Forestry contractors who thin and fell conifer stands need a felling and processing head for the crane of a wheeled harvester. One operator in the cab must grip a standing tree, saw it off, lay it down, strip its branches, measure it and cut it to length without leaving the seat. Slip of the feed drive must not spoil the length reading. A standing stem has to pass freely up in front of the head. Heads are sold through machine dealers, who also service them, so knives, saw and feed parts must come off with hand tools in the forest.

The maker fabricates heavy steel equipment. It has no foundry, and makes no dedicated dies for parts needed only in hundreds a year.

| Need | Target or limit |
|---|---|
| Yearly volume | 300 |
| Stems fed and delimbed | 80 to 500 mm diameter |
| Largest butt sawn | 550 mm |
| Stem weight hanging in the head | 1,000 kg |
| Feed force | 25 kN |
| Feed speed | at least 5 m/s |
| Tilt from upright | at least 110° |
| Rotation under the crane | at least 270° |
| Mass with rotator and link | at most 1,200 kg |
| Width, fully open | at most 1,700 mm |
| Crane tip | fork with 105 mm gap, 40 mm pin |
| Oil from the carrier | 280 bar, 300 l/min; 20 bar in the return |
| Electrical supply | 24 V, CAN |
| Surroundings | outdoors on a vehicle, -30 to 50 °C |

---

## What the tree asks of the head

Three cases size the head.

- **Hanging:** head and stem weigh (1,050 + 1,000) kg × 9.81 = 20.1 kN. The bought rotator is rated at 55 kN, which leaves room for the crane's jerks.
- **Tilting:** a 550 mm butt has its axis 526 mm ahead of the tilt axis, so 1,000 kg makes 5.2 kNm. The head's own weight adds about 2 kNm, an estimate.
- **Feeding:** a thick branch can stop the stem, so one knife must bear the whole 25 kN. A 1,000 kg stem at 5 m/s also brings 12.5 kJ. The stress that both cause in knives, pins and welds must be worked out before release.

## Choices that set the layout

The stem runs along an upright frame. From the top come a fixed knife, two moving knives, the feed drums, two more moving knives, a second fixed knife and the saw.

| Question | Option | Verdict |
|---|---|---|
| Feeding | Two driven drums, stem sliding on the frame | Loses: 15 kN from each drum at a friction of 0.3 drags with up to 9 kN |
| | Two drums and a driven centre roller | Chosen |
| Motor circuit | All four motors in parallel | Loses: at least 500 l/min at 5 m/s with motors of this size, against 300; with smaller ones, a roller that slips takes the oil |
| | Each drum motor in series with one centre motor | Chosen: no roller can spin alone |
| Tilt | One 50 mm cylinder | Loses: 3.9 kNm upright, under the stem's 5.2 |
| | Two, one beside each wall | Chosen: 7.9 kNm |
| Closing the arms | A cylinder for each arm | Loses: the stem can wander sideways |
| | One cylinder between them and a timing link | Chosen |

The arch that hangs the head leans forward 11° toward its top. The front of its crown stands 17 mm behind the stem, so as drawn a standing tree passes it. Near the ends of rotation the rotator's own two hoses swing forward as well. Led out sideways they would reach about 80 mm into the stem's place, so elbows turn them straight up, 120 mm from the rotator's axis. Over the full 300° the elbows reach at most 127 mm ahead of that axis and the stem begins at 138 mm, which leaves 11 mm as drawn. Each further millimetre of squeeze in the tilt buffers takes about 3 mm of that, so their give under full tilt pressure must be worked out, and a hard stop added if it is too much. How the slack above them hangs from the crane is to be tested.

## Getting 25 kN and 5 m/s from 300 l/min

Each branch gets 150 l/min. A 530 cm³ drum motor then turns at 283 rpm. The drum is 364 mm across, or 406 mm over its spikes, which gives 5.4 m/s with the spikes sunk and 6.0 m/s at their tips. The 186 mm centre roller has 275 cm³ motors and runs at nearly the same surface speed.

Two drums take 2 × 530 cm³ per turn of 1.14 m, or 927 cm³ for each metre of stem. At 260 bar that is 24.1 kN before losses. Covering a 10 % loss as well would take motors of about 610 cm³, and speed with the spikes sunk would fall to 4.7 m/s. I keep the speed. To reach the force as well, all four motors must be two-speed; their price and room are to be worked out. The model that follows lacks this change and the one to the saw's gusset, called for below, and both hold up its release.

The clamp cylinder gives 49 kN at 250 bar. Its effective lever is 59 mm with the arms wide open and 90 mm in mid travel. At a reach of about 0.3 m each drum presses with 10 to 15 kN.

## Knives that hold and strip

The upper blades are staggered by 122 mm so that they cross on thin stems. Each upper cylinder stands on the other knife's pin, so the frame needs no lugs for them. The pull between the pivots runs straight through the decks.

The fixed knives wrap a 650 mm stem. Feeding presses the top one down onto its deck, and four M12 bolts hold it there.

The lower knives share pivot lines with the roller arms, which saves width. The right one cannot close fully: it would meet the gusset beside the saw, so a stop tube in its cylinder ends its travel at a stem of about 145 mm. That gusset must be moved or reshaped, and the stop tube shortened, until the knife closes on 80 mm; the stiffness of the saw's mounting then has to be worked out again.

## Tilt at both ends of travel

A cylinder pushes with 51 kN at 260 bar. Its effective lever is 77 mm upright and 87 mm at 125°. The pair therefore gives at least 2 × 51 × 0.077 = 7.9 kNm, against about 7.2 needed. That margin is under a tenth and rests on an estimate, so the head's centre of mass has to be taken from the model, and friction counted, before the cylinders are settled. The arch rests on two polyurethane buffers when upright. The tilt floats while the tree falls, and relief valves set to 300 bar take the shocks.

## Sawing clear of the stem

The sprocket axis lies 440 mm to the side of the stem's axis. A 550 mm butt begins 165 mm from it and ends at 715 mm. The bar holder reaches 125 mm and the bar's tip 806 mm. A swing of 96° carries the chain right through. The 13-tooth sprocket moves the chain 267 mm per turn, so 9,000 rpm gives 40 m/s. A rolled wall 10 mm thick closes the side away from the stem, in case the chain breaks; whether it holds the flying pieces is to be tested to ISO 11837.

## Measuring apart from the drive

A toothed wheel of its own, 156 mm across, is pressed on the stem by a small ram and turns an encoder. Slip at the drums does not reach it. Angle sensors on the upper knife pins give the diameter.

## Plate, pins and cylinders at 300 a year

Laser-cut plate needs no dedicated dies. Welding pulls it out of line, so pivot seats are bored or reamed in line afterwards, and shims take up the rest at the arms and the tilt. All seven large cylinders have a 50 mm bore and a 28 mm rod, so they share caps, glands, pistons and seals.

| Pieces | Material | Process |
|---|---|---|
| Frame, arch, arms | S355 | laser cut, some rolled, welded, bored |
| Blades, fixed knives, sliding faces | wear steel 450 HB | laser cut; knives rolled and milled to an edge |
| Drums | S355, with 23MnB4 spikes | rolled and welded; spikes cold headed, hardened after welding |
| Centre roller | S355, with 23MnB4 studs | turned, splines broached |
| Pins | 42CrMo4 | turned, induction hardened, ground |
| Bushes | phosphor bronze | turned |
| Rods | S355 | turned, ground, hard chromed |
| Glands, pistons | ductile iron | turned |
| Valve block | S355 | sawn, drilled, ground |
| Controller case | aluminium 6061-T6 | milled |

Rotator, motors, valves, saw bar, chain, bearings, sensors, seals and hoses are bought.

## Hoses past a turning joint

Pressure, return, drain and the electrical cable come from the crane in one spiral wrap, which loops past the rotator. That loop limits rotation to 300°. The valve block and the controller sit on the back of the frame under a sheet cover. A notch in the cover's edge lets it come off with the crane's hoses in place.

## Building it and keeping it running

1. Weld and bore the frame, then press in its bushes.
2. Fit the bottom fixed knife, lower knife cylinders, centre roller, saw and lower knives.
3. Add the measuring arm, top knife, roller arms and upper knives.
4. Mount the valves and controller, then the arch, rotator and crane link.
5. Close the cover and bolt on the drums.

In the forest a drum comes off with ten M16 screws and each fixed knife with four bolts. Welded to its plate, the bottom one would have to be changed in a workshop, so it has a 12 mm foot under the plate. Its bolts go in from above, where a spanner reaches them from the front, below the centre roller, and they end 27 mm above the chain. With the bar parked, the knife drops out of its notch and comes away forward. A socket reaches the bar's two clamp bolts through the box floor, and the bar slides off once they are slack enough to let it drop clear of its tension pin.

## Check against the brief

| Target | Verdict |
|---|---|
| 300 a year | Met: only the spikes and studs, 624 a head, need dies of their own |
| Stems 80 to 500 mm | Fed: met, rollers take 50 to 600. Delimbed: missed under about 145 mm at the right lower knife; the other three moving knives reach 65 or less |
| Butt 550 mm | Met by reach and swing; cutting time to be tested |
| 1,000 kg stem | Rotator: met. Tilt: not yet shown upright, with 7.9 kNm against a partly estimated 7.2; a lying stem gripped far from its middle must keep one end on the ground. Grip on wet bark to be tested |
| 25 kN feed | Missed: 24.1 kN before losses; spike grip to be tested |
| 5 m/s | 5.4 to 6.0 before leakage; with the spikes sunk, 7 % of leakage uses up the margin, so the motors' data sheets must show less |
| Tilt 110° | Met: 125° |
| Rotation 270° | Met: 300° |
| 1,200 kg | Met: 1,050 kg |
| 1,700 mm wide | Met: about 1,515 with the arms fully open |
| Crane tip | Met: 40 mm pin, 104 mm over the bush flanges |
| 280 bar, 300 l/min | Met: the feed uses all the flow, so nothing else runs at full speed beside it |
| 24 V, CAN | 24 V: met, all coils, sensors and switches are made for it. CAN: its pair comes in with the supply, but the controller's circuit is still to be drawn |
| Knives, saw and feed parts off with hand tools | Met for both fixed knives, drums and saw bar, which are bolted. Drawing the moving knives' pins and taking out the centre roller in the forest are still to be tried |
| Standing stem passes in front | Clear as drawn, by 17 mm at the crown and 11 mm at the rotator's elbows, but open until the buffers' give is known; how the hoses above them hang from the crane is to be tested |
| Length reading free of drive slip | Met: the measuring wheel is not driven; its accuracy is to be tested |
| -30 to 50 °C | To be tested: seals, and toughness of the welded S355 in the cold; also the controller against rain and shaking |

design.py (build123d, millimetres) builds the pieces and their assembly, and ends with product, the parts list, where each made piece names the folder of its shop programs. Its other words: bodies: what moves as one, the first standing still; joins: how the copies of a body hold; joints: a tree, each at 0 in the pose drawn; stops: copies that meet at the end of a range; loops: pins that close a linkage; couples: gears, screws, belts and cables; cables: drawn only; order: each copy with the way it comes from, and how far; show: about six seconds of the product at work; stands: false if it is held, hung or bolted down; mounted: what a wall, door or bench holds; part_of: the larger machine; yearly: how many are made in a year; spec: the ratings, loads, sizes and flows of such a product; drives: what moves each axis; tools: tool points with their payload. Part 1 of 5:

FILE: design.py
"""Single-grip harvester head: rotator, tilt frame, three feed rollers, six knives, chain saw and measuring wheel."""

from functools import cache
from math import asin, atan2, cos, degrees, dist, pi, radians, sin, tan

from build123d import *


# The stem stands along z in front of the frame's face, y = 0. Copy 1 of a pair is the left one (-x).
SIDES = (-1, 1)


def polar(r, angle, about=(0, 0)):
    return about[0] + r * cos(radians(angle)), about[1] + r * sin(radians(angle))


# Plate, fits and pins
SHEET_T, THIN_T, LIGHT_T, SKIN_T, WALL_T, PLATE_T, DECK_T, THICK_T = 3, 6, 8, 10, 12, 15, 20, 25
WELD_GAP, FIT_UP = 0.4, 0.08  # a tube in a cut hole, on the diameter; a plate between two others, a side
RUN, PRESS, BUSH_CLOSE = 0.06, 0.05, 0.04  # off a pin, on to a bush, and what its bore closes as it is pressed in
SAW_GRIP, WHEEL_GRIP = 0.02, 0.01  # on the rings of the ball bearings
LEAD_IN, EDGE_BREAK = 1, 0.3  # cut edges that a hand meets are broken: flat plates by their programs, formed ones by brushing
EYE_PIN_D, KNIFE_PIN_D, MAIN_PIN_D = 30, 40, 50
EYE_SEAT_D, KNIFE_SEAT_D, MAIN_SEAT_D = 36, 46, 58  # ISO 4379 bushes
EYE_BUSH_L, SHORT_BUSH_L, KNIFE_BUSH_L, MAIN_BUSH_L = 30, 24, 30, 50
KNIFE_FLANGE_T, MAIN_FLANGE_T = 2, 2.5
END_PLAY, SHIM_T = 0.5, 3  # shims take up what the welded frames stray
SMALL_FLAG, LARGE_FLAG, PIN_BEVEL = 32, 58, 3  # from a pin to the bolt through the flag that is welded on it
PITCH = {3: 0.5, 4: 0.7, 5: 0.8, 6: 1, 8: 1.25, 10: 1.5, 12: 1.75, 16: 2}
CLEAR = {3: 3.4, 4: 4.5, 5: 5.5, 6: 6.6, 8: 9, 10: 11, 12: 13.5, 16: 17.5}
NIPPLE, NIPPLE_TAP = (8, 1), 8  # grease nipple M8 x 1
GREASE_HOLE, GREASE_GROOVE = 4, (4, 0.8)  # in a bush: the groove's width and depth
MAIN_TUBE_BORE, MAIN_SEAT_L = 54, MAIN_BUSH_L + 2

# Main frame: the underside of each deck, and the inner face of each wall
BOTTOM_Z, LOWER_Z, MIDDLE_Z, TOP_Z = 90, 450, 825, 1160
SOLE_Z = BOTTOM_Z + PLATE_T
POCKET_X, POCKET_Y, POCKET_FLOOR_Z, POCKET_ROOF_Z = 120, 215, 386, 680
WALL_X, WALL_END_Y, BACK_Y = 213, 420, 292
FRAME_X = 236
HOOK_Y, HOOK_X = 72, 246
THROAT_R = 324  # the fixed knives wrap a 650 stem
TOP_KNIFE_AT, TOP_KNIFE_SWEEP = (0, -330), 86
TOP_KNIFE_SCREWS = [polar(366, a, TOP_KNIFE_AT) for a in (60, 78, 102, 120)]
BOTTOM_KNIFE_AT, BOTTOM_KNIFE_SWEEP, BOTTOM_KNIFE_H = (0, -324), 66, 42
BOTTOM_KNIFE_SCREWS = [polar(360, a, BOTTOM_KNIFE_AT) for a in (76, 84, 96, 104)]
BUFFER_AT, BUFFER_D, BUFFER_L, BUFFER_SQUEEZE, BUFFER_STUD = (281, 1040), 60, 45, 2, 12  # where the arch meets it
TILT_SWITCH_AT, TILT_SLOW = (272, 1050), 14  # a second target slows the tilt so many degrees before it is up

# Tilt frame and rotator
TILT_AT, TILT_RANGE, TILT_FLAG = (245, 760), 125, 80
TILT_ARM, TILT_ANGLE = 175, 72
TILT_LEVER = polar(TILT_ARM, TILT_ANGLE, TILT_AT)
TILT_FOOT = (410, 150)
ARCH_TOP, ARCH_LEAN, ARCH_DEPTH = (88, 1456), 11, 120
LEG_X0, LEG_X1, LEG_END_Z = 251, 379, 850
LEG_X = (LEG_X0 + LEG_X1) / 2
SHOULDER_Z, CROWN_X, OPENING_R, OPENING_Z = 1232, 153, 320, 1328
ROTATOR_Y, ROTATOR_PCD, ROTATOR_RANGE = 132, 173, 150  # the crown stands 17 behind a standing stem
LEVER_BOSS_D = 50
ROTATOR_SCREWS = [polar(ROTATOR_PCD / 2, a) for a in range(0, 360, 60)]
HANGER_Z, HANGER_W, LUG_T, HANGER_TAIL = 292, 60, 28, 24
LINK_L, LINK_R, LINK_HEAD, LINK_FACES = 150, 52, 36, 100
GUARD_TUBE, GUARD_TUBE_L = (30, 60, 3), 340
WRAP_D, WRAP_BORE, WRAP_TURN, WRAP_BAND, WRAP_Y = 90, 80, 46, 40, 319.5
SADDLE_AT, SADDLE_SCREWS = (LEG_X, 1226), (-66, 66)
WRAP_RISE, WRAP_RUN = [(598, 1693), (588, 1562), (506, 1348), (414, 1250)], [(150, 1264), (18, 1292), (-134, 1262)]

# Roller arms and feed rollers
PIVOT, ARM_RANGE = (335, -15), (-4, 75)
ARM_HUB_D, ARM_LEVER = 85, 90
CLAMP_ANGLE, LINK_ANGLE = 135, 288  # of the levers, as on the right arm
CLAMP_Z, LINK_Z, ARM_TOP_Z, ARM_BOTTOM_Z = 735, 767, 793, 480
DRUM_X, DRUM_Z, DRUM_FRONT_Y = 483, 635, -348
DRUM_D, DRUM_W, WEB_RECESS = 364, 180, 38
DRUM_PCD, DRUM_SCREWS, DRUM_SPIGOT_D, WEB_HOLES = 155, 10, 100, 12
SPIKE_D, SPIKE_H, SPIKE_ROWS, SPIKES_IN_ROW, SPIKE_PITCH = 22, 21, 36, 6, 30
SPIKE_TIP, STUD_TIP, SPIKE_FOOT = 5, 6, 5
MOTOR_PLATE_Y, MOTOR_D, MOTOR_PCD, MOTOR_FLANGE_T = -153, 200, 236, 18
MOTOR_SCREWS = [polar(MOTOR_PCD / 2, 22.5 + 45 * k) for k in range(8)]
MOTOR_REACH = MOTOR_PLATE_Y - DRUM_FRONT_Y - WEB_RECESS - WALL_T  # from its plate to the drum's web
GUARD_AT, GUARD_R, GUARD_START, GUARD_SWEEP, GUARD_LEAD = (37, -15), 203, 40, 95, 105
ROLLER_AT, ROLLER_D, ROLLER_W, ROLLER_HUB_W = (92, 240), 186, 200, 80
SPLINES, SPLINE_ROOT, SPLINE_D, SPLINE_W = 8, 36, 40, 7  # ISO 14
STUD_D, STUD_H, STUD_ROWS, STUD_X = 14, 12, 24, (25, 45, 65, 84)
ROLLER_SPIGOT_D, ROLLER_SCREWS = 80, [polar(66, a) for a in (45, 135, 225, 315)]
ROLLER_FLANGE, ROLLER_PLAY = (120, 13), 0.5  # the motors' square and its corner; the roller floats so much to each side
ROLLER_SEAT_X = POCKET_X + DECK_T + THIN_T

# Knives
KNIFE_HUB_D, BOSS_L, SLEEVE_L = 72, 45, 66
SEAT_L = BOSS_L + KNIFE_FLANGE_T + END_PLAY
UPPER_AT, UPPER_RANGE, UPPER_LEVER, UPPER_ANGLE = (178, 62), 106, 80, 158
UPPER_STACK_Z, UPPER_STACK = 823, 359
UPPER_HUB_L = UPPER_STACK - 2 * SEAT_L - SLEEVE_L - 2 * KNIFE_FLANGE_T - END_PLAY
UPPER_HUB_Z = {-1: UPPER_STACK_Z + UPPER_STACK - SEAT_L - UPPER_HUB_L, 1: UPPER_STACK_Z + SEAT_L}
SLEEVE_IN = SEAT_L + KNIFE_FLANGE_T + SLEEVE_L / 2
UPPER_LEVER_Z = {-1: UPPER_STACK_Z + UPPER_STACK - SLEEVE_IN, 1: UPPER_STACK_Z + SLEEVE_IN}
UPPER_BLADE_Z, UPPER_R, UPPER_START, UPPER_SWEEP = {-1: 992, 1: 870}, 265, 84, 129
UPPER_CENTRE = polar(UPPER_R + PLATE_T + KNIFE_HUB_D / 2, UPPER_START + 180)
LOWER_RANGE, LOWER_LEVER, LOWER_ANGLE, LOWER_LEVER_Z = {-1: 95, 1: 82}, 85, 105, 146  # the right knife shuts as far as the saw gusset
LOWER_STACK_Z = SOLE_Z + 2 - BOSS_L
LOWER_STACK = LOWER_Z - LOWER_STACK_Z
LOWER_BLADE_Z, LOWER_R, LOWER_START, LOWER_SWEEP, LOWER_LEAD = {-1: 278, 1: 122}, 245, 25, 74, 262
LOWER_CENTRE = polar(LOWER_R + PLATE_T + KNIFE_HUB_D / 2, LOWER_START + 180, polar(LOWER_LEAD, LOWER_START - 90))
LOWER_FOOT = (86, 244)
BEVEL, LAND = 60, 1.5
UPPER_BLADE_H, LOWER_BLADE_H, ROOT_L, RIB_WRAP_R = 142, 105, 12, 52
SENSOR_PCD, SENSOR_THREAD = 59, 12
CROSS_SEAT, CROSS_FIT, CROSS_L, CROSS_THREAD, CROSS_TURN = (28, 3), 13, 85, 22.5, -12  # a fitted bolt, DIN 609 M12, in a hole reamed through hub and pin

# Cylinders of the knives, the arms and the tilt, all of 50 bore and 28 rod
BORE_D, BARREL_D, ROD_D = 50, 62, 28
EYE_D, EYE_NECK, ROD_EYE_D, ROD_NECK, EYE_W, CLEVIS_W = 68, 30, 60, 26, 30, 32
CAP_T, CAP_SPIGOT, PISTON_L, GLAND_L, GLAND_HEAD, CLAMP_NECK = 12, 6, 38, 30, 8, 24
GLAND_THREAD, PISTON_THREAD, PORT_THREAD, MAIN_THREAD, SUPPLY_THREAD = (54, 1.5), (20, 1.5), (14, 1.5), (27, 2), (33, 2)
BARREL_Z, PORT_IN, PORT_L, PORT_TAP = EYE_NECK + CAP_T, (20, 35), 24, 13.5  # the piston runs over the ports, which cushions the last 8 of its stroke
ROOT_FACE, WELD_V = 0.5, 3.2  # cap and barrel are bevelled, and welded through the whole wall on the cap's spigot
SPAN = {  # from pin to pin, by the joint's angle
    "upper": lambda turn: dist((-UPPER_AT[0], UPPER_AT[1]), polar(UPPER_LEVER, UPPER_ANGLE - turn, UPPER_AT)),
    "lower": lambda turn: dist(LOWER_FOOT, polar(LOWER_LEVER, LOWER_ANGLE - turn, PIVOT)),
    "tilt": lambda turn: dist(TILT_FOOT, polar(TILT_ARM, TILT_ANGLE - turn, TILT_AT)),
    "clamp": lambda turn: 2 * polar(ARM_LEVER, CLAMP_ANGLE - turn, PIVOT)[0] - CLAMP_NECK,
}
RANGE = {"upper": (0, UPPER_RANGE), "lower": (0, LOWER_RANGE[-1]), "tilt": (0, TILT_RANGE), "clamp": ARM_RANGE}
SPARE = {"tilt": 3}  # stroke that is left when the arch rests on its buffers; the other pistons bottom at both ends


def run_out(kind, turn):
    return round(SPAN[kind](turn) - SPAN[kind](0), 1)


STROKE = {kind: sorted(run_out(kind, turn) for turn in ends) for kind, ends in RANGE.items()}
BARREL_L = {kind: round(CAP_SPIGOT + PISTON_L + out - back + SPARE.get(kind, 0) + GLAND_L + 0.2, 1) for kind, (back, out) in STROKE.items()}
ROD_L = {kind: round(SPAN[kind](0) + back - BARREL_Z - CAP_SPIGOT - ROD_NECK - 0.1, 1) for kind, (back, _) in STROKE.items()}
STOP_TUBE = (28.5, 36, round(STROKE["lower"][1] - run_out("lower", LOWER_RANGE[1]), 1))  # shortens the right lower knife's stroke
# Grooves: the diameter of the floor, and where they begin and end
PISTON_GUIDE, PISTON_SEAL = (47, 12.5, 22.2), (39, 24.8, 29)  # guide strip, and ISO 7425-1
GLAND_SEAL, ROD_GUIDE, ROD_SEAL, WIPER = (45, -27.6, -22.2), (31, -27, -17.3), (36, -11, -4.7), (36, 1, 6)  # O-ring, guide strip, ISO 5597 and ISO 6195 A
BACK_UP_T = 1.4  # a hard ring shares the O-ring's groove, on the side away from the oil, and shuts the gap to the barrel
BACK_UP_Z = GLAND_SEAL[2] - BACK_UP_T
WIPER_LIP_D, SEAL_GAP, SEAL_LEAD, SEAL_PINCH, PISTON_NECK = 33.5, 0.3, 0.7, 0.4, (40, 10)
GLAND_SEAT, GLAND_THREAD_L, GLAND_RELIEF, ROD_RELIEF, PORT_SEAT, PORT_HOLE = 20, 13, 3, 4, (16, 1.2), 8
SPANNER_HOLE, SPANNER_HOLES = (5, 4), [(0, 24), (0, -24)]

# Measuring wheel
MEASURE_AT, WHEEL_AT, RAM_AT, RAM_FOOT = (55, 632), (35, 484), (50, 570), (190, 570)
WHEEL_D, WHEEL_TEETH, WHEEL_LIFT = 156, 30, 17
WHEEL_HUB_D, WHEEL_HUB_BORE, WHEEL_HUB_X, WHEEL_HUB_L, AXLE_THREAD = 80, 46, -100, 74, 20
WHEEL_BEARING, WHEEL_SEAL = (25, 52, 15), (32, 7)  # 6205-2RS, and the shaft and width of a DIN 3760 seal
WHEEL_PCD, WHEEL_SPIGOT_D, ENCODER_PCD = 52, 30, 66
MEASURE_TUBE_D, MEASURE_TUBE_BORE, MEASURE_ARM_X, RAM_X = 50, 32, -74, 35
SHOULDER_D, SHOULDER_L, SHOULDER_THREAD, SMALL_EYE_W = 16, 20, 18, 19  # ISO 7379 shoulder screw 16 x 20, M12
RAM_STROKE, BAR_STROKE = 40, 160

# Saw
SAW_AT, SAW_PARK, SAW_RANGE = (-440, -292), 54, 96
BOX_AT, BOX_R, BOX_START, BOX_SWEEP, BOX_LEAD, ROOF_Z = (-440, -275), 155, 156, 109, 440, 242
HOUSING_R, HOUSING_START, HOUSING_SWEEP, HOUSING_LEAD = 105, 10, 104, 185
BAR_Z, BAR_T, BAR_L, BAR_TAIL = 41, 6, 750, 56
SPROCKET_R, NOSE_R, CHAIN_PITCH = 42, 31, 10.26  # 0.404 inch chain
NOSE_X = BAR_TAIL + BAR_L - NOSE_R
HOLDER_Z, SAW_BEARING, SAW_SHAFT_D, SAW_NOSE_D = 62, (60, 95, 18), 25, 46  # two bearings 6012
SAW_HUB_D, SAW_HUB_Z, SAW_RIB, HOLDER_R = 115, 61, (88, 3), 118  # the holder stays outside a 640 stem
SAW_LEVER, SAW_FOOT, CLAMP_SCREWS = polar(107, 160), (-419, 85), (74, 102)
BAR_HOLE, BAR_HOLES_AT, CLAMP_SLOT, CLAMP_ENDS = 8.5, (85, 22), (12.4, 72, 94), (59, 108, 117)  # the bar's holes for oil and tensioner
TENSION_PIN_D, OIL_WAY, OIL_ANGLE, OIL_REACH = 12, 6, 125, 40
NUT_THREAD, NUT_RELIEF, NUT_Z = (60, 2), (57.5, 61.5), 50  # for a KM12 lock nut
CARRIER_D, CARRIER_PILOT_D, CARRIER_SCREWS = 186, 130, [polar(81, a) for a in (65, 155, 245, 335)]
SAW_MOTOR_TURN, SAW_MOTOR_SCREWS = 110, 56


def on_bar(x, y=0):
    """The place in plan of a point on the parked bar."""
    return polar(y, SAW_PARK + 90, polar(x, SAW_PARK, SAW_AT))


HOLDER_EDGE = 22  # degrees from the bar
HOME_SWITCH_AT, CATCHER_AT = on_bar(*polar(107, HOLDER_EDGE - 3)), polar(78, 200)  # the holder's edge leaves the switch within 3 degrees
FLOOR_POSTS = [(-578, -255), (-478, -398), (-335, 272), (-90, 405)]
ROOF_POSTS = [(-545, -340), (-530, -165), (-402, -118)]
POST_D, POST_THREAD = 25, 20
CLIP_AT, CLIP_TURN, CLIP_H, CLIP_WAYS, CLIP_SCREWS = (-332, 140), -25, 24, (-14, 0, 14), (-28, 28)  # holds the saw's hoses off the chain

# Valve block, controller and rear cover
BLOCK_W, BLOCK_L, BLOCK_H, BLOCK_Z = 160, 550, 75, 430
GALLERY_X, GALLERY_Z, GALLERY_D, SIDE_PORT_Z = 26, 25, 28, 53
CROSS_WAY_D, WAY_PLUG_THREAD, WAY_PLUG_TAP = 8, (10, 1), 10  # from the block's side through a gallery to a small valve's port
SMALL_TAP, MAIN_TAP, MIDDLE_TAP = (5, 10), (10, 16), (6, 11)  # thread and depth
SANDWICH_H, MAIN_SANDWICH_H, PLUG_BOX_H = 40, 50, 54
BLOCK_SCREWS = [(s * 64, y) for y in (12, BLOCK_L - 12) for s in SIDES]
MAIN_VALVES = {"saw": 75, "feed": 175}
SMALL_VALVES = {"bar": 250, "lower": 300, "wheel": 350, "clamp": 400, "tilt": 450, "upper": 500}
GRIP_VALVES = ("lower", "clamp", "upper")


def on_face(origin, *points):
    """Places from an ISO 4401 table, whose y runs downward on the mounting face."""
    return [(round(x - origin[0], 2), round(origin[1] - y, 2)) for x, y in points]


SMALL_FACE, MAIN_FACE = (21.5, 15.5), (34.1, 35)  # ISO 4401-03 and ISO 4401-07
SMALL_SCREWS = on_face(SMALL_FACE, (0, 0), (40.5, -0.75), (40.5, 31.75), (0, 31))
SMALL_PORTS = dict(zip("PTAB", on_face(SMALL_FACE, (21.5, 25.9), (21.5, 5.1), (12.7, 15.5), (30.2, 15.5))))
MAIN_SCREWS = on_face(MAIN_FACE, (0, 0), (101.6, 0), (101.6, 69.9), (0, 69.9))
MIDDLE_SCREWS, MAIN_DOWELS = on_face(MAIN_FACE, (34.1, -1.6), (50, 71.5)), on_face(MAIN_FACE, (76.6, 0), (18.3, 69.9))
MAIN_SIDE_Y, DRAIN_Y, DOWEL_HOLE = -12, 125, (4, 8)
MAIN_PORTS = dict(zip("PTAB", on_face(MAIN_FACE, (50, 14.3), (18.3, 14.3), (34.1, 55.6), (65.9, 55.6))))
CASE_W, CASE_L, CASE_H, CASE_WALL, CASE_EAR, CASE_Z = 142, 204, 38, 14, 16, 300
CASE_FLOOR, CASE_GLAND_Z, CABLE_THREAD = 10, 22, (12, 1.5)
LID_TAP, BOARD_TAP = (4, 9), (3, 6)
CASE_SCREWS = [(s * 50, t * (CASE_L + CASE_EAR) / 2) for s in SIDES for t in SIDES]
LID_EDGE = 4.5
LID_SCREWS = [(s * (CASE_W / 2 - LID_EDGE), t * y) for s in SIDES for t in SIDES
    for y in (34.5, 90)] + [(s * 27, t * (CASE_L / 2 - LID_EDGE)) for s in SIDES for t in SIDES]
GLAND_Y = [23 * k for k in range(-3, 4)]
GLAND_USE = ("upper valve", "tilt valve", "clamp valve", "wheel valve", "lower valve", "tilt up", "right diameter", "supply",
    "bar home", "length", "saw valve", "feed valve", "bar valve", "left diameter")
BOARD_W, BOARD_L, BOARD_T, BOARD_R, BOARD_LIFT = 84, 172, 1.6, 3, 4
BOARD_SCREWS = [(s * 36, y) for s in SIDES for y in (-81.5, -35, 35, 81.5)]
GASKET_T, GASKET_W, REBATE = 2, 4, 1.6  # the lid seats on metal and squeezes the gasket by a fifth
COVER_Y, COVER_KNEE, COVER_BACK, COVER_Z, COVER_H, COVER_BEND = 380, 478, 558, 190, 895, 12
COVER_SCREWS = [(400, 240), (400, 640), (400, 1040)]
NOTCH_X, NOTCH_Z, NOTCH_R, TRIM_T, TRIM_LIP, TRIM_PINCH = 66, 972, 30, 2, 8, 0.2
TANK_SECTION, TANK_L = (150, 75, 4), 2 * (WALL_X - FIT_UP)  # holds 4 litres of chain oil, and is the cross beam under the tilt cylinders
TANK_FRONT, TANK_BACK = (TILT_FOOT[0] + s * TANK_SECTION[0] / 2 for s in SIDES)
TANK_BOSS_D, TANK_BOSS_L, TANK_HOLE = 40, 16, 25
HEEL_Y = TANK_BACK + 5


def outline(*corners):
    """A face through corners (x, y); a third number rounds the corner, or chamfers it if it is negative."""
    points, turns = [Vector(*c[:2]) for c in corners], []
    for k, (p, c) in enumerate(zip(points, corners)):
        u, v = (points[k - 1] - p).normalized(), (points[(k + 1) % len(points)] - p).normalized()
        r, half = c[2] if len(c) > 2 else 0, radians(u.get_angle(v)) / 2
        if r > 0:
            turns.append([p + u * (r / tan(half)), p + (u + v).normalized() * (r / sin(half) - r), p + v * (r / tan(half))])
        else:
            turns.append([p - u * r, p - v * r] if r else [p])
    edges = []
    for turn, after in zip(turns, turns[1:] + turns[:1]):
        if len(turn) > 1:
            edges.append(Edge.make_three_point_arc(*turn) if len(turn) == 3 else Edge.make_line(*turn))
        if (after[0] - turn[-1]).length > 1e-6:
            edges.append(Edge.make_line(turn[-1], after[0]))
    face = Face(Wire(edges))
    return face if face.normal_at().Z > 0 else -face


def both(*half):
    """Corners of a right half, followed by their mirror images."""
    return [*half, *((-c[0], *c[1:]) for c in reversed(half) if c[0])]


def lobe(a, ra, b, rb):
    """Two circles and the straight flanks between them."""
    way, flare = degrees(atan2(b[1] - a[1], b[0] - a[0])), degrees(atan2((dist(a, b) ** 2 - (ra - rb) ** 2) ** 0.5, ra - rb))
    tip, heel = [polar(rb, way + k * flare, b) for k in (-1, 0, 1)], [polar(ra, way + t, a) for t in (flare, 180, -flare)]
    return Face(Wire([Edge.make_three_point_arc(*tip), Edge.make_line(tip[2], heel[0]), Edge.make_three_point_arc(*heel), Edge.make_line(heel[2], tip[0])]))


def sector(centre, r, first, last):
    arc = [polar(r, angle, centre) for angle in (first, (first + last) / 2, last)]
    return Face(Wire([Edge.make_three_point_arc(*arc), Edge.make_line(arc[2], centre), Edge.make_line(centre, arc[0])]))


def section(*corners):
    """A half section (radius, z) to revolve about z."""
    return Plane.XZ * outline(*corners)


def holes(d, *points):
    with Locations(*points):
        Circle(d / 2, mode=Mode.SUBTRACT)


def turned(*corners):
    return Solid.revolve(section(*corners), 360, Axis.Z)


def spots(points, z=0):
    return [Pos(x, y, z) for x, y in points]


def drill_hole(d, depth, thread=0, deep=0):
    """A hole that goes in along -z and ends in the drill's point, with a thread in its mouth."""
    mouth = [(thread / 2, 3), (thread / 2, -deep), (d / 2, -deep)] if thread else [(d / 2, 3)]
    return turned((0, 3), *mouth, (d / 2, -depth), (0, -depth - 0.3 * d))


def tapped(d, deep, *places):
    """Blind threads, drilled three pitches deeper."""
    add([place * drill_hole(d - PITCH[d], deep + 3 * PITCH[d], d, deep) for place in places], mode=Mode.SUBTRACT)


def round_bar(d, z0, z1, *places, mode=Mode.ADD):
    add([place * Solid.make_cylinder(d / 2, z1 - z0, Plane.XY.offset(z0)) for place in places or [Location()]], mode=mode)


def bored(d, z0, z1, *places):
    round_bar(d, z0, z1, *places, mode=Mode.SUBTRACT)


def hexagon(across, z0, z1, mode=Mode.ADD):
    extrude(outline(*(polar(across / 3**0.5, a) for a in range(0, 360, 60))).moved(Pos(0, 0, z0)), z1 - z0, mode=mode)


def along(at, way, x=None):
    """A place whose z points along way."""
    return Plane(at, x_dir=x, z_dir=way).location


def rolled(r, t, sweep, z0, z1, lead=0):
    """Plate rolled about z from the x axis on, after a straight lead."""
    face = section((r, z0), (r + t, z0), (r + t, z1), (r, z1))
    revolve(face, Axis.Z, sweep)
    if lead:
        extrude(face, lead, dir=(0, -1, 0))


def trimmed(r, t, rows):
    """Cuts a rolled plate's edges to rows (distance along its inner face, z0, z1); a lead has negative distances."""
    wires = []
    for s, z0, z1 in rows:
        place = Rot(0, 0, degrees(s / r)) if s > 0 else Pos(0, s)
        wires.append(place * section((r - 8, z0), (r + t + 8, z0), (r + t + 8, z1), (r - 8, z1)).outer_wire())
    add(Solid.make_loft(wires), mode=Mode.INTERSECT)


def broken(cut_faces, t):
    """Breaks the edges between these cut faces and the two sides of a formed plate."""
    chamfer([edge for face in cut_faces for edge in face.edges() if edge.length > 2 * t], EDGE_BREAK)


def eased(s, *stations):
    """The value at s on a line that eases from each (s, value) to the next."""
    for (a, p), (b, q) in zip(stations, stations[1:]):
        if s < b:
            f = max(s - a, 0) / (b - a)
            return p + (q - p) * f * f * (3 - 2 * f)
    return stations[-1][1]


def steps(a, b, n=24):
    return [a + (b - a) * k / n for k in range(n + 1)]


def arch_y(z, behind=0):
    """The front of the leaning arch at height z."""
    return ARCH_TOP[0] + (ARCH_TOP[1] - z) * tan(radians(ARCH_LEAN)) + behind / cos(radians(ARCH_LEAN))


def on_arch(corners):
    """Corners (x, z) as they lie in the leaning plate."""
    return [(c[0], (c[1] - ARCH_TOP[1]) / cos(radians(ARCH_LEAN)), *c[2:]) for c in corners]


def pair(point):
    return [(s * point[0], *point[1:]) for s in SIDES]


def shifted(points, by):
    return [(x + by[0], y + by[1]) for x, y in points]



WING_ROOT, WING_ANGLE, WING_L = (200, WALL_T), -33, 108
WING_AT = polar(WALL_T * sin(radians(-WING_ANGLE)), WING_ANGLE, WING_ROOT)
EAR_R, NOSE_L = 52, 33
NOSE_AT = polar(BOX_R + SKIN_T, BOX_START + BOX_SWEEP, BOX_AT)
BOX_END = polar(BOX_LEAD, BOX_START - 90, polar(BOX_R, BOX_START, BOX_AT))
GUSSET_ROOT, GUSSET_ANGLE, GUSSET_L = (-152, 2 * EDGE_BREAK), 230, 270  # it meets the face plate behind the broken edge


def box_outline(out):
    """The ground that the saw box's wall encloses, out from its inner face."""
    r = BOX_R + out
    knee = polar(r, BOX_START, BOX_AT)
    arc = [polar(r, BOX_START + BOX_SWEEP * k / 2, BOX_AT) for k in range(3)]
    rest = [arc[2], BOX_AT, (-390, BOX_END[1] + 12), polar(BOX_LEAD, BOX_START - 90, knee), knee]
    return Face(Wire([Edge.make_three_point_arc(*arc), *(Edge.make_line(a, b) for a, b in zip(rest, rest[1:]))]))


@cache
def make_bottom_plate():
    with BuildPart() as plate:
        with BuildSketch():
            add(outline((-343, -262), (-180, -46), (180, -46), (318, -76, 50), (392, -62, 45), (392, 50, 40), (350, 130, 60),
                (350, HEEL_Y, 6), (-350, HEEL_Y, 6), (-350, 300, 40), (-404, 180), SAW_AT))
            add(box_outline(-WELD_GAP / 2))
            with Locations(SAW_AT):
                Circle(HOUSING_R + SKIN_T)
            add(throat_cut(), mode=Mode.SUBTRACT)
            holes(2 * THROAT_R, BOTTOM_KNIFE_AT)
            holes(CLEAR[12], *BOTTOM_KNIFE_SCREWS)
            holes(KNIFE_HUB_D + WELD_GAP, *pair(PIVOT))
            holes(CARRIER_PILOT_D, SAW_AT)
            holes(10, *shifted(CARRIER_SCREWS, SAW_AT))
            holes(12, HOME_SWITCH_AT)
            holes(6, *(polar(x, CLIP_TURN, CLIP_AT) for x in CLIP_SCREWS))
            add(lobe((-290, 215), 28, (-290, 255), 28), mode=Mode.SUBTRACT)  # hose way
            holes(18, *((x, (BACK_Y + SKIN_T + TANK_FRONT) / 2) for x in (-150, 0, 150)))  # drains
            add(lobe((-60, 110), 45, (60, 110), 45), mode=Mode.SUBTRACT)  # lets bark fall out
        extrude(amount=PLATE_T)
        chamfer([edge for edge in plate.edges().filter_by(Plane.XY) if not edge.is_closed], EDGE_BREAK)
    return plate.part


def throat_cut():
    """The notch that takes the bottom knife, with 1 of play so that the knife drops out."""
    return sector(BOTTOM_KNIFE_AT, THROAT_R + WALL_T + 1, *(90 + s * (BOTTOM_KNIFE_SWEEP / 2 + 0.2) for s in SIDES))


def deck_half():
    """The right half of the decks that carry the roller arms."""
    x, y = PIVOT
    return [WING_ROOT, (*polar(170, WING_ANGLE, WING_ROOT), EAR_R - 2), (x + EAR_R + 2, y - 30, EAR_R - 12), (x + EAR_R - 4, 40, 40),
        (330, 100, 40), (FRAME_X, 130, 30), (WALL_X - FIT_UP, 150), (WALL_X - FIT_UP, BACK_Y)]


@cache
def make_lower_deck():
    x = POCKET_X + DECK_T + FIT_UP
    with BuildPart() as deck:
        with BuildSketch():
            add(outline(*both((x, POCKET_Y), (x, WALL_T), *deck_half())))
            holes(MAIN_PIN_D, *pair(PIVOT))
            add(lobe((-50, 255), 22, (50, 255), 22), mode=Mode.SUBTRACT)  # hose way
            for x, _ in pair((178, 0)):
                add(lobe((x, 185), 20, (x, 250), 20), mode=Mode.SUBTRACT)  # hose way
        extrude(amount=DECK_T)
    return deck.part


@cache
def make_middle_deck():
    with BuildPart() as deck:
        with BuildSketch():
            add(outline(*both(*deck_half())))
            holes(MAIN_PIN_D, *pair(PIVOT))
            holes(12, *pair(polar(LARGE_FLAG, 140, PIVOT)))
            holes(KNIFE_HUB_D + WELD_GAP, *pair(UPPER_AT))
            add(lobe((-120, 195), 48, (120, 195), 48), mode=Mode.SUBTRACT)  # hose way
        extrude(amount=DECK_T)
    return deck.part


@cache
def make_top_deck():
    with BuildPart() as deck:
        with BuildSketch():
            add(outline(*both((215, -102, 6), (FRAME_X, -78, 12), (FRAME_X, BACK_Y + SKIN_T, 10))))
            holes(2 * THROAT_R, TOP_KNIFE_AT)
            holes(KNIFE_HUB_D + WELD_GAP, *pair(UPPER_AT))
            holes(CLEAR[12], *TOP_KNIFE_SCREWS)
            add(lobe((-100, 200), 45, (100, 200), 45), mode=Mode.SUBTRACT)  # cable way
        extrude(amount=PLATE_T)
    return deck.part


@cache
def make_face_plate():
    legs = [(-152, SOLE_Z), (-112, SOLE_Z), (-112, 412), (0, 366, 280), (112, 412), (112, SOLE_Z), (156, SOLE_Z)]
    right = [(156, 272, 10), (184, 300, 10), (184, 410, 20), (200, LOWER_Z), (200, 600, 15), (178, 643, 15),
        (200, 678, 15), (200, 852), (27, 852, 6), (27, 1077, 10), (105, TOP_Z)]
    left = [(-45, TOP_Z), (-27, 1140, 15), (-27, 972, 10), (-99, 942, 30), (-134, 902, 40), (-200, 880), (-200, 812),
        (-95, 800, 24), (-95, 746, 24), (-200, 722, 12), (-200, LOWER_Z), (-152, 408, 25)]
    with BuildPart() as plate:
        with BuildSketch():
            add(outline(*legs, *right, *left))
            add(outline(*both((0, 385, 300), (POCKET_X, 432, 8), (POCKET_X, POCKET_ROOF_Z, 8))), mode=Mode.SUBTRACT)
            holes(12, (163, 324))
        extrude(amount=WALL_T)
        chamfer(plate.edges().filter_by(Plane.XY), EDGE_BREAK)
    return plate.part


@cache
def make_wear_plate():
    with BuildPart() as plate:
        with BuildSketch():
            add(outline((-86, 695, 5), (95, 695, 5), (95, 834, 5), (22, 834, 4), (22, TOP_Z - 2), (-22, TOP_Z - 2), (-22, 878, 4), (-84, 878, 5)))
        extrude(amount=THIN_T)
    return plate.part


@cache
def make_spine_web():
    with BuildPart() as web:
        with BuildSketch():
            add(outline((WALL_T, MIDDLE_Z + DECK_T), (60, MIDDLE_Z + DECK_T), (38, 875, 30), (38, 1135, 30), (60, TOP_Z), (WALL_T, TOP_Z)))
        extrude(amount=DECK_T)
    return web.part


@cache
def make_left_wing():
    with BuildPart() as wing:
        with BuildSketch():
            add(outline((0, 812), (WING_L, 826), (WING_L, 853, 5), (0, 880)))
        extrude(amount=WALL_T)
    return wing.part


@cache
def make_right_wing():
    with BuildPart() as wing:
        with BuildSketch():
            add(outline((0, 796), (45, 796, 40), (WING_L, 824), (WING_L, 847, 5), (0, 852)))
        extrude(amount=WALL_T)
    return wing.part


@cache
def make_pocket_wall():
    with BuildPart() as wall:
        with BuildSketch():
            add(outline((WALL_T, SOLE_Z), (150, SOLE_Z), (150, 184, 10), (POCKET_Y, 215, 30), (POCKET_Y, POCKET_ROOF_Z), (WALL_T, POCKET_ROOF_Z)))
            holes(ROLLER_SPIGOT_D, ROLLER_AT)
            holes(12, *shifted(ROLLER_SCREWS, ROLLER_AT))
            holes(EYE_PIN_D, MEASURE_AT)
            holes(8, polar(SMALL_FLAG, 0, MEASURE_AT))
            holes(28, RAM_AT, RAM_FOOT)  # pass the ram's screws and their key
            holes(60, (150, 510))  # cable way
        extrude(amount=DECK_T)
    return wall.part


@cache
def make_motor_pad():
    side, corner = ROLLER_FLANGE
    with BuildPart() as pad:  # both are faced and bored in line after welding
        with BuildSketch():
            RectangleRounded(side, side, corner)
            holes(ROLLER_SPIGOT_D, (0, 0))
            holes(CLEAR[12], *ROLLER_SCREWS)
        extrude(amount=THIN_T)
    return pad.part


@cache
def make_pocket_roof():
    with BuildPart() as roof:
        with BuildSketch():
            add(outline(*both((POCKET_X + 12, WALL_T), (POCKET_X + 12, POCKET_Y + LIGHT_T))))
        extrude(amount=LIGHT_T)
    return roof.part


@cache
def make_pocket_floor():
    with BuildPart() as floor:
        with BuildSketch():
            add(outline(*both((POCKET_X - FIT_UP, WALL_T), (POCKET_X - FIT_UP, POCKET_Y))))
        extrude(amount=LIGHT_T)
    return floor.part


@cache
def make_pocket_back():
    with BuildPart() as back:
        with BuildSketch():
            add(outline(*both((POCKET_X + 12, LOWER_Z + DECK_T), (POCKET_X + 12, POCKET_ROOF_Z))))
            add(lobe((55, 642), 26, (88, 642), 26), mode=Mode.SUBTRACT)  # hose way
        extrude(amount=LIGHT_T)
    return back.part


@cache
def make_ram_lug():
    with BuildPart() as lug:
        with BuildSketch():
            add(outline((POCKET_Y - RAM_FOOT[0], -32), (POCKET_Y - RAM_FOOT[0], 32), (-15, 14, 12), (-15, -14, 12)))
            holes(12, (0, 0))
        extrude(amount=DECK_T)
    return lug.part


@cache
def make_side_wall():
    front = [(250, SOLE_Z), (250, 380, 40), (155, 430, 15), (155, 490, 15), (250, 530, 40), (250, 640, 40), (168, 700, 40), (168, 860, 20), (228, 900, 40), (228, TOP_Z)]
    heel = [(WALL_END_Y, COVER_Z - 2, 20), (HEEL_Y, COVER_Z - 2, 8), (HEEL_Y, SOLE_Z)]  # shuts the oil tank
    with BuildPart() as wall:
        with BuildSketch():
            add(outline(*front, (320, TOP_Z), (WALL_END_Y, COVER_Z + COVER_H, 20), *heel))
            holes(ARM_HUB_D + WELD_GAP, TILT_AT)
            holes(10, *COVER_SCREWS)
            holes(12, TILT_SWITCH_AT)
            add(lobe((342, 225), 30, (342, 560), 30), mode=Mode.SUBTRACT)
        extrude(amount=WALL_T)
    return wall.part


@cache
def make_back_plate():
    with BuildPart() as plate:
        with BuildSketch():
            add(outline(*both((WALL_X - FIT_UP, SOLE_Z), (WALL_X - FIT_UP, TOP_Z))))
            for s in SIDES:
                for x0, z0, z1 in ((122, 120, 260), (92, 200, 425), (92, 492, 805), (92, 865, 1135)):
                    add(outline(*((s * x, z, 20) for x, z in ((x0, z0), (204, z0), (204, z1), (x0, z1)))), mode=Mode.SUBTRACT)
            holes(10, *shifted(BLOCK_SCREWS, (0, BLOCK_Z)))
            holes(6, *shifted(CASE_SCREWS, (0, CASE_Z)))
        extrude(amount=SKIN_T)
    return plate.part


def seat_tube(length):
    """Half section of a tube with a bush seat in each end."""
    r, seat, deep = ARM_HUB_D / 2, MAIN_SEAT_D / 2, MAIN_SEAT_L
    return section((seat, 0, -LEAD_IN), (r, 0), (r, length), (seat, length, -LEAD_IN), (seat, length - deep),
        (MAIN_TUBE_BORE / 2, length - deep), (MAIN_TUBE_BORE / 2, deep), (seat, deep))


TILT_TUBE_L = 2 * (LEG_X0 - END_PLAY - SHIM_T - MAIN_FLANGE_T)
TILT_NIPPLES = (70, TILT_TUBE_L - 70)


@cache
def make_tilt_tube():
    with BuildPart() as tube:
        revolve(seat_tube(TILT_TUBE_L), Axis.Z)
        bored(NIPPLE[0], 20, 50, *(along((0, 0, z), (1, 0, 0)) for z in TILT_NIPPLES))
    return tube.part


BOSS_NIPPLE = along((KNIFE_HUB_D / 2, 0, KNIFE_BUSH_L / 2), (1, 0, 0))


@cache
def make_foot_boss():
    with BuildPart() as boss:  # the bosses of a pivot are faced at z = 0 and bored in line after welding
        revolve(section((KNIFE_SEAT_D / 2, 0, -LEAD_IN), (KNIFE_HUB_D / 2, 0), (KNIFE_HUB_D / 2, BOSS_L, -LEAD_IN), (KNIFE_SEAT_D / 2, BOSS_L)), Axis.Z)
    return boss.part


@cache
def make_knife_boss():
    with BuildPart() as boss:
        add(make_foot_boss())
        bored(NIPPLE[0], -KNIFE_HUB_D / 2, 1, BOSS_NIPPLE)
    return boss.part


SENSOR_SCREWS = [(0, s * SENSOR_PCD / 2) for s in SIDES]


@cache
def make_sensor_boss():
    with BuildPart() as boss:
        add(make_knife_boss())
        tapped(5, SENSOR_THREAD, *spots(SENSOR_SCREWS, BOSS_L))
    return boss.part


@cache
def make_hook_plate():
    foot = MIDDLE_Z + DECK_T
    with BuildPart() as plate:  # also bears a tilt buffer
        with BuildSketch():
            add(outline((HOOK_X, foot), (326, foot), (309, 1076, 15), (336, 1100, 15), (330, 1160, 15), (296, 1175, 40), (FRAME_X, 1175), (FRAME_X, 1150), (HOOK_X, 1140)))
            add(lobe((290, 1098), 13, (290, 1140), 13), mode=Mode.SUBTRACT)  # lashing eye
        extrude(amount=THICK_T)
    return plate.part


BUFFER_SEAT = polar(BUFFER_SQUEEZE - BUFFER_L, ARCH_LEAN, (arch_y(BUFFER_AT[1]), BUFFER_AT[1]))
BUFFER_POST_L = (BUFFER_SEAT[0] - HOOK_Y - THICK_T) / cos(radians(ARCH_LEAN))


@cache
def make_buffer_post():
    with BuildPart() as post:  # its foot is mitred, so that the buffer stands square to the arch
        round_bar(BUFFER_D, -2 * BUFFER_POST_L, 0)
        split(bisect_by=Plane.XY.offset(-BUFFER_POST_L).rotated((-ARCH_LEAN, 0, 0)))
        tapped(12, BUFFER_STUD + 3, Location())
    return post.part


@cache
def make_hook_gusset():
    with BuildPart() as gusset:
        with BuildSketch():
            add(outline((0, 0), (92, 0), (92, 8), (22, 42, 90), (8, 115), (0, 115)))
        extrude(amount=LIGHT_T)
    return gusset.part


@cache
def make_cylinder_lug():
    x, y = LOWER_FOOT
    with BuildPart() as lug:  # carries the feet of the lower knife cylinders
        with BuildSketch():
            add(outline(*both((x + 26, y - 26, 26), (x + 26, BACK_Y))))
            holes(EYE_PIN_D, *pair(LOWER_FOOT))
            holes(8, *pair((x - SMALL_FLAG, y)))
        extrude(amount=PLATE_T)
    return lug.part


@cache
def make_tilt_lug():
    x = TANK_SECTION[0] / 2 - PLATE_T - FIT_UP
    with BuildPart() as lug:
        with BuildSketch():
            add(outline(*both((x, SOLE_Z - TILT_FOOT[1]), (x, 0), (14, 28, 40))))
            holes(EYE_PIN_D, (0, 0))
            holes(8, (SMALL_FLAG, 0))
        extrude(amount=PLATE_T)
    return lug.part


@cache
def make_outrigger():
    root, tip = WALL_X + WALL_T, LEG_X + CLEVIS_W / 2 + PLATE_T
    with BuildPart() as plate:  # leads a tilt cylinder's 55 kN into the oil tank
        with BuildSketch():
            add(outline((root, SOLE_Z), (tip, SOLE_Z), (tip, TILT_FOOT[1]), (root + 20, SOLE_Z + TANK_SECTION[1], 30), (root, SOLE_Z + TANK_SECTION[1])))
        extrude(amount=PLATE_T)
    return plate.part


@cache
def make_lug_stay():
    with BuildPart() as stay:  # backs the feet of the lower knife cylinders
        with BuildSketch():
            add(outline((BACK_Y + SKIN_T, SOLE_Z), (TANK_FRONT, SOLE_Z), (TANK_FRONT, SOLE_Z + 72), (BACK_Y + SKIN_T, SOLE_Z + 72)))
        extrude(amount=PLATE_T)
    return stay.part


@cache
def make_saw_gusset():
    with BuildPart() as gusset:
        with BuildSketch():
            add(outline((0, 0), (GUSSET_L, 0), (GUSSET_L, 72), (160, 78, 300), (45, 150, 80), (0, 164)))
            holes(12, (18, 126))
        extrude(amount=WALL_T)
    return gusset.part


@cache
def make_ear_gusset():
    with BuildPart() as gusset:
        with BuildSketch():
            add(outline((0, 0), (72, 0), (72, 8), (46, 34, 20), (0, 34)))
        extrude(amount=WALL_T)
    return gusset.part


@cache
def make_box_wall():
    with BuildPart() as wall:  # also the chain-shot guard
        rolled(BOX_R, SKIN_T, BOX_SWEEP, 0, ROOF_Z - SKIN_T, BOX_LEAD)
        broken([*wall.faces().sort_by(SortBy.AREA)[:2], *wall.faces().filter_by(Plane.XY)], SKIN_T)
    return wall.part


@cache
def make_motor_housing():
    with BuildPart() as wall:
        rolled(HOUSING_R, SKIN_T, HOUSING_SWEEP, SOLE_Z - ROOF_Z, 0, HOUSING_LEAD)
    return wall.part


@cache
def make_nose_bar():
    with BuildPart() as bar:
        with BuildSketch():
            add(outline((0, 0), (NOSE_L, 0), (NOSE_L, ROOF_Z - SKIN_T), (0, ROOF_Z - SKIN_T)))
        extrude(amount=DECK_T)
    return bar.part


def countersunk(points, z, way):
    """Holes for M10 countersunk screws, ISO 10642."""
    for p in points:
        add(along((*p, z), (0, 0, way)) * turned((0, 0), (11.2, 0), (5.5, -5.7), (5.5, -20), (0, -20)), mode=Mode.SUBTRACT)


@cache
def make_box_floor():
    with BuildPart() as floor:
        with BuildSketch():
            add(box_outline(SKIN_T))
            add(outline(NOSE_AT, (-325, -445, 120), (-292, -300, 150), (-67, 117, 400), (90, 350, 50), (30, 435, 30), (-345, 435, 60), (-400, 185), (-470, -275)))
            holes(2 * (THROAT_R + 6), BOTTOM_KNIFE_AT)  # clears the thickest butt
            add(lobe(on_bar(CLAMP_SCREWS[0]), 15, on_bar(CLAMP_SCREWS[1]), 15), mode=Mode.SUBTRACT)  # a socket reaches the bar's bolts
            holes(30, pair(PIVOT)[0])  # and a grease gun the knife's pin
        extrude(amount=SKIN_T)
        countersunk(FLOOR_POSTS, 0, -1)
    return floor.part


@cache
def make_box_roof():
    knee = polar(HOUSING_R + SKIN_T, HOUSING_START, SAW_AT)
    with BuildPart() as roof:
        with BuildSketch():
            add(box_outline(SKIN_T))
            with Locations(SAW_AT):
                Circle(HOUSING_R + SKIN_T)
            add(outline(knee, polar(HOUSING_LEAD, HOUSING_START + 90, knee), (-390, -55, 20), (-390, BOX_END[1]), BOX_END, SAW_AT))
            add(outline(NOSE_AT, (NOSE_AT[0] + DECK_T, NOSE_AT[1] - 2), SAW_AT, BOX_AT))
        extrude(amount=LIGHT_T)
        countersunk(ROOF_POSTS, LIGHT_T, 1)
    return roof.part


def post(length):
    revolve(section((0, 0), (POST_D / 2, 0), (POST_D / 2, length, -LEAD_IN), (0, length)), Axis.Z)
    tapped(10, POST_THREAD, Pos(0, 0, length))


@cache
def make_floor_post():
    with BuildPart() as part:
        post(BOTTOM_Z - SKIN_T)
    return part.part


@cache
def make_roof_post():
    with BuildPart() as part:
        post(ROOF_Z - SOLE_Z)
    return part.part


@cache
def make_cylinder_post():
    with BuildPart() as part:
        revolve(section((6, 0), (POST_D / 2, 0), (POST_D / 2, BOTTOM_Z - HOLDER_Z, -LEAD_IN), (6, BOTTOM_Z - HOLDER_Z)), Axis.Z)
    return part.part


# ---- Knives: rolled wear steel, bevelled on the edge that meets the branches; ribs and foot are welded in a jig, in short runs on both sides in turn

SLOPE = tan(radians(BEVEL))
# Each bevel is a cone that runs out straight before its first angle: (its centre, its radius, the z at that radius, 1 if it rises outward, first and last angle)
TOP_BEVEL = (polar(73, TOP_KNIFE_SWEEP / 2), 300, 26, -1, -16, TOP_KNIFE_SWEEP + 16)
BOTTOM_BEVEL = ((0, 0), THROAT_R + WALL_T + 2, BOTTOM_KNIFE_H - (WALL_T + 2 - LAND) * SLOPE, -1, -5, BOTTOM_KNIFE_SWEEP + 5)
UPPER_BEVEL = (polar(58, 54), 300, -35, -1, 36, 150)
LOWER_BEVEL = ((0, 0), LOWER_R + PLATE_T + 2, LOWER_BLADE_H - (PLATE_T + 2 - LAND) * SLOPE, -1, 0, LOWER_SWEEP + 3)


def bevel_z(bevel, point):
    centre, r, z, rise, first, _ = bevel
    p = (Vector(point) - Vector(centre)).rotate(Axis.Z, -first)
    return z + rise * SLOPE * ((p.length if p.Y > 0 else p.X) - r)


def bevelled(bevel, wide=130, run_out=300):
    centre, r, z, rise, first, last = bevel
    wedge = section((r, z), (r + rise * wide, z + wide * SLOPE), (r, z + wide * SLOPE))
    for cut in (Solid.revolve(wedge, last - first, Axis.Z), Solid.extrude(wedge, (0, -run_out, 0))):
        add(Pos(*centre) * Rot(0, 0, first) * cut, mode=Mode.SUBTRACT)


TOP_SPOT = (12, 2)  # the diameter and depth of two spots in the face
TOP_SPOTS = [Rot(0, 0, TOP_KNIFE_SWEEP / 2 + s * 14) * along((THROAT_R, 0, 16), (-1, 0, 0)) for s in SIDES]


@cache
def make_top_knife():
    length = THROAT_R * radians(TOP_KNIFE_SWEEP)
    top = lambda s: bevel_z(TOP_BEVEL, polar(THROAT_R + LAND, degrees(s / THROAT_R)))
    with BuildPart() as knife:
        rolled(THROAT_R, DECK_T, TOP_KNIFE_SWEEP, 0, 130)
        trimmed(THROAT_R, DECK_T, [(s, -5, top(s)) for s in steps(-3, length + 3)])
        bevelled(TOP_BEVEL)
        add([spot * drill_hole(*TOP_SPOT) for spot in TOP_SPOTS], mode=Mode.SUBTRACT)
    return knife.part


@cache
def make_knife_foot():
    with BuildPart() as foot:
        with BuildSketch():
            add(outline(*both((219, -62), (226, -38, 10), (190, 12, 10), (110, 48, 80), (0, 66, 300))))
            holes(2 * (THROAT_R + DECK_T) + WELD_GAP, TOP_KNIFE_AT)
            holes(12, *TOP_KNIFE_SCREWS)
        extrude(amount=PLATE_T)
    return foot.part


@cache
def make_bottom_knife():
    with BuildPart() as knife:
        rolled(THROAT_R, WALL_T, BOTTOM_KNIFE_SWEEP, 0, BOTTOM_KNIFE_H)
        bevelled(BOTTOM_BEVEL)
    return knife.part


@cache
def make_bottom_knife_foot():
    with BuildPart() as foot:  # lies under the bottom plate, and is pressed up against it when the stem is fed back
        with BuildSketch():
            add(outline(*both((170, -60), (170, -10, 10), (100, 54, 20))))
            holes(2 * (THROAT_R + WALL_T) + WELD_GAP, BOTTOM_KNIFE_AT)
            holes(12, *BOTTOM_KNIFE_SCREWS)
        extrude(amount=WALL_T)
    return foot.part


@cache
def make_left_upper_blade():
    length = UPPER_R * radians(UPPER_SWEEP)
    edge = lambda s: bevel_z(UPPER_BEVEL, polar(UPPER_R + LAND, degrees(s / UPPER_R)))
    top = lambda s: min(UPPER_BLADE_H, edge(s)) - max(0, 30 - abs(UPPER_BLADE_H - edge(s))) ** 2 / 120  # the edge blends into the root
    with BuildPart() as blade:
        rolled(UPPER_R, PLATE_T, UPPER_SWEEP, -5, UPPER_BLADE_H + 5, ROOT_L)
        trimmed(UPPER_R, PLATE_T, [(s, eased(s, (40, 0), (200, 16), (460, 14), (length, 22)), top(s)) for s in steps(-ROOT_L - 3, length + 3)])
        bevelled(UPPER_BEVEL)
    return blade.part


@cache
def make_right_upper_blade():
    with BuildPart() as blade:
        add(make_left_upper_blade())
        mirror(about=Plane.XZ, mode=Mode.REPLACE)
    return blade.part


@cache
def make_left_lower_blade():
    length, lead = LOWER_R * radians(LOWER_SWEEP), LOWER_LEAD + ROOT_L
    with BuildPart() as blade:
        rolled(LOWER_R, PLATE_T, LOWER_SWEEP, -5, LOWER_BLADE_H, lead)
        trimmed(LOWER_R, PLATE_T, [(s, eased(s, (-90, 0), (length, 58)), LOWER_BLADE_H + 5) for s in steps(-lead - 3, length + 3)])
        bevelled(LOWER_BEVEL)
    return blade.part


@cache
def make_right_lower_blade():
    with BuildPart() as blade:
        add(make_left_lower_blade())
        mirror(about=Plane.XZ, mode=Mode.REPLACE)
    return blade.part

@cache
def make_upper_rib():
    out = UPPER_R + PLATE_T
    at = lambda wide, angle: polar(out + wide, UPPER_START - angle, UPPER_CENTRE)
    with BuildPart() as rib:
        with BuildSketch() as plan:
            with BuildLine():
                ThreePointArc(at(60, 0), at(26, 54), at(8, 100))
                Polyline(at(8, 100), at(-2, 106), UPPER_CENTRE, at(-2, 0), at(60, 0))
            make_face()
            add(sector((0, 0), RIB_WRAP_R, -60, UPPER_START))  # reaches half round the hub
            fillet(plan.vertices().sort_by_distance((RIB_WRAP_R, 0))[0], 12)
            holes(2 * out + WELD_GAP, UPPER_CENTRE)
            holes(KNIFE_HUB_D + WELD_GAP, (0, 0))
        extrude(amount=DECK_T)
    return rib.part


@cache
def make_lower_rib():
    out = LOWER_R + PLATE_T + WELD_GAP / 2
    arc = [polar(out, LOWER_START - LOWER_SWEEP * k / 2, LOWER_CENTRE) for k in range(3)]
    root = polar(LOWER_LEAD - 16, LOWER_START + 90, arc[0])
    with BuildPart() as rib:
        with BuildSketch():
            add(outline(root, (0, 0), (35, -2), (102, -190, 400), (132, -335, 400), (144, -436, 30), (128, -480, 20),
                polar(10, LOWER_START - LOWER_SWEEP, arc[2]), arc[2], LOWER_CENTRE, arc[0]))
            holes(2 * out, LOWER_CENTRE)
            holes(KNIFE_HUB_D + WELD_GAP, (0, 0))
        extrude(amount=DECK_T)
    return rib.part


def knife_hub(length, z):
    """A hub that a cross bolt at height z locks to its pin."""
    r, bore = KNIFE_HUB_D / 2, KNIFE_PIN_D / 2
    revolve(section((bore, 0, -LEAD_IN), (r, 0, -LEAD_IN), (r, length, -LEAD_IN), (bore, length, -LEAD_IN)), Axis.Z)
    bored(CROSS_SEAT[0], r - CROSS_SEAT[1], r, *(along((0, 0, z), (s, 0, 0)) for s in SIDES))
    bored(CROSS_FIT, -r, r, along((0, 0, z), (1, 0, 0)))


UPPER_CROSS = UPPER_STACK / 2 - SEAT_L
LOWER_HUB_L = LOWER_STACK - 2 * SEAT_L


@cache
def make_upper_hub():
    with BuildPart() as hub:
        knife_hub(UPPER_HUB_L, UPPER_CROSS)
    return hub.part


@cache
def make_lower_hub():
    with BuildPart() as hub:
        knife_hub(LOWER_HUB_L, LOWER_HUB_L / 2)
    return hub.part


def ear(lever, hub_d):
    """A lever that is welded to a hub at the origin."""
    with BuildSketch() as sketch:
        add(lobe((0, 0), 0.44 * hub_d, (lever, 0), 27))
        holes(hub_d + WELD_GAP, (0, 0))
        holes(EYE_PIN_D, (lever, 0))
        holes(8, (lever - SMALL_FLAG, 0))
    return sketch.sketch


@cache
def make_upper_ear():
    with BuildPart() as part:
        extrude(ear(UPPER_LEVER, KNIFE_HUB_D), PLATE_T)
    return part.part


@cache
def make_lower_ear():
    with BuildPart() as part:
        extrude(ear(LOWER_LEVER, KNIFE_HUB_D), PLATE_T)
    return part.part


# ---- Tilt frame: a box-section arch with open-backed legs

CROWN_Z = ARCH_TOP[1] - PLATE_T
OPENING_SWEEP = 2 * degrees(atan2(LEG_X0, (OPENING_R**2 - LEG_X0**2) ** 0.5))
SPRING_Z = OPENING_Z - OPENING_R + (OPENING_R**2 - LEG_X0**2) ** 0.5  # where the opening's arc meets the legs
BACK_END_Z = 1110
CROWN_HALF = 122
SHOULDER = ((LEG_X1 - 3, SHOULDER_Z), (CROWN_X - 2, ARCH_TOP[1] - 3))
SHOULDER_IN = LIGHT_T * sin(radians(45))
SADDLE_ON = on_arch([(SADDLE_AT[0], SADDLE_AT[1] - WRAP_D / 2 * sin(radians(ARCH_LEAN)))])[0]


def arch_outline(end_z):
    """The arch as seen from the front, down to end_z."""
    with BuildSketch() as sketch:
        crown = [(CROWN_X, ARCH_TOP[1], 25), (CROWN_HALF, ARCH_TOP[1]), (CROWN_HALF, CROWN_Z)]
        add(outline(*on_arch(both((LEG_X1, end_z, 6), (LEG_X1, SHOULDER_Z, 30), *crown))))
        add(outline(*on_arch(both((LEG_X0, end_z - 10), (LEG_X0, SPRING_Z, 50), (110, OPENING_Z - 2, 265)))), mode=Mode.SUBTRACT)
    return sketch.sketch


@cache
def make_arch_front():
    with BuildPart() as plate:
        extrude(arch_outline(LEG_END_Z), SKIN_T)
    return plate.part


@cache
def make_arch_back():
    with BuildPart() as plate:
        with BuildSketch():
            add(arch_outline(BACK_END_Z))
            add(lobe((-70, -68), 28, (70, -68), 28), mode=Mode.SUBTRACT)  # reaches the rotator's screws
            holes(8, *((SADDLE_ON[0], SADDLE_ON[1] + y) for y in SADDLE_SCREWS))
        extrude(amount=LIGHT_T)
    return plate.part


TILT_TARGETS = [TILT_SWITCH_AT, polar(dist(TILT_AT, TILT_SWITCH_AT), TILT_SLOW + degrees(atan2(TILT_SWITCH_AT[1] - TILT_AT[1], TILT_SWITCH_AT[0] - TILT_AT[0])), TILT_AT)]


def cheek(top_z, *targets):
    front, back = lambda z: (arch_y(z, SKIN_T), z), lambda z: (arch_y(z, SKIN_T + ARCH_DEPTH), z)
    y, z = TILT_AT
    with BuildSketch() as sketch:
        add(outline(front(top_z), (*front(LEG_END_Z - 16), 20), (y - 58, z + 30, 50), (y - 58, z - 58, 56), (y + 58, z - 58, 56), (y + 58, z + 50, 60),
            (TILT_LEVER[0] + 58, TILT_LEVER[1], 60), back(BACK_END_Z - 10), back(top_z)))
        holes(MAIN_PIN_D, TILT_AT)
        holes(12, polar(LARGE_FLAG, TILT_FLAG, TILT_AT))
        holes(EYE_PIN_D, TILT_LEVER)
        holes(8, polar(SMALL_FLAG, 135, TILT_LEVER))
        for target in targets:
            holes(16, target)
    return sketch.sketch


@cache
def make_outer_cheek():
    with BuildPart() as plate:
        extrude(cheek(SHOULDER_Z - SHOULDER_IN), PLATE_T)
    return plate.part


@cache
def make_inner_cheek():
    with BuildPart() as plate:
        extrude(cheek(SPRING_Z, *TILT_TARGETS), PLATE_T)
    return plate.part


@cache
def make_shoulder_plate():
    (_, z0), (_, z1) = SHOULDER
    front, back = lambda z: arch_y(z - SHOULDER_IN, SKIN_T), lambda z: arch_y(z, SKIN_T + ARCH_DEPTH)
    with BuildPart() as plate:
        with BuildSketch():
            add(outline((0, front(z0)), (dist(*SHOULDER), front(z1)), (dist(*SHOULDER), back(z1)), (0, back(z0))))
        extrude(amount=LIGHT_T)
        chamfer(plate.edges().filter_by(Plane.XY), EDGE_BREAK)
    return plate.part


KEY_WINDOW = 6  # degrees; lets a key reach the rotator's screws
KEY_WINDOWS = [(OPENING_SWEEP / 2 - degrees(asin(x / (OPENING_R + LIGHT_T / 2))), -ROTATOR_Y - y - 28, -ROTATOR_Y - y + 14) for x, y in ROTATOR_SCREWS if y > -1]
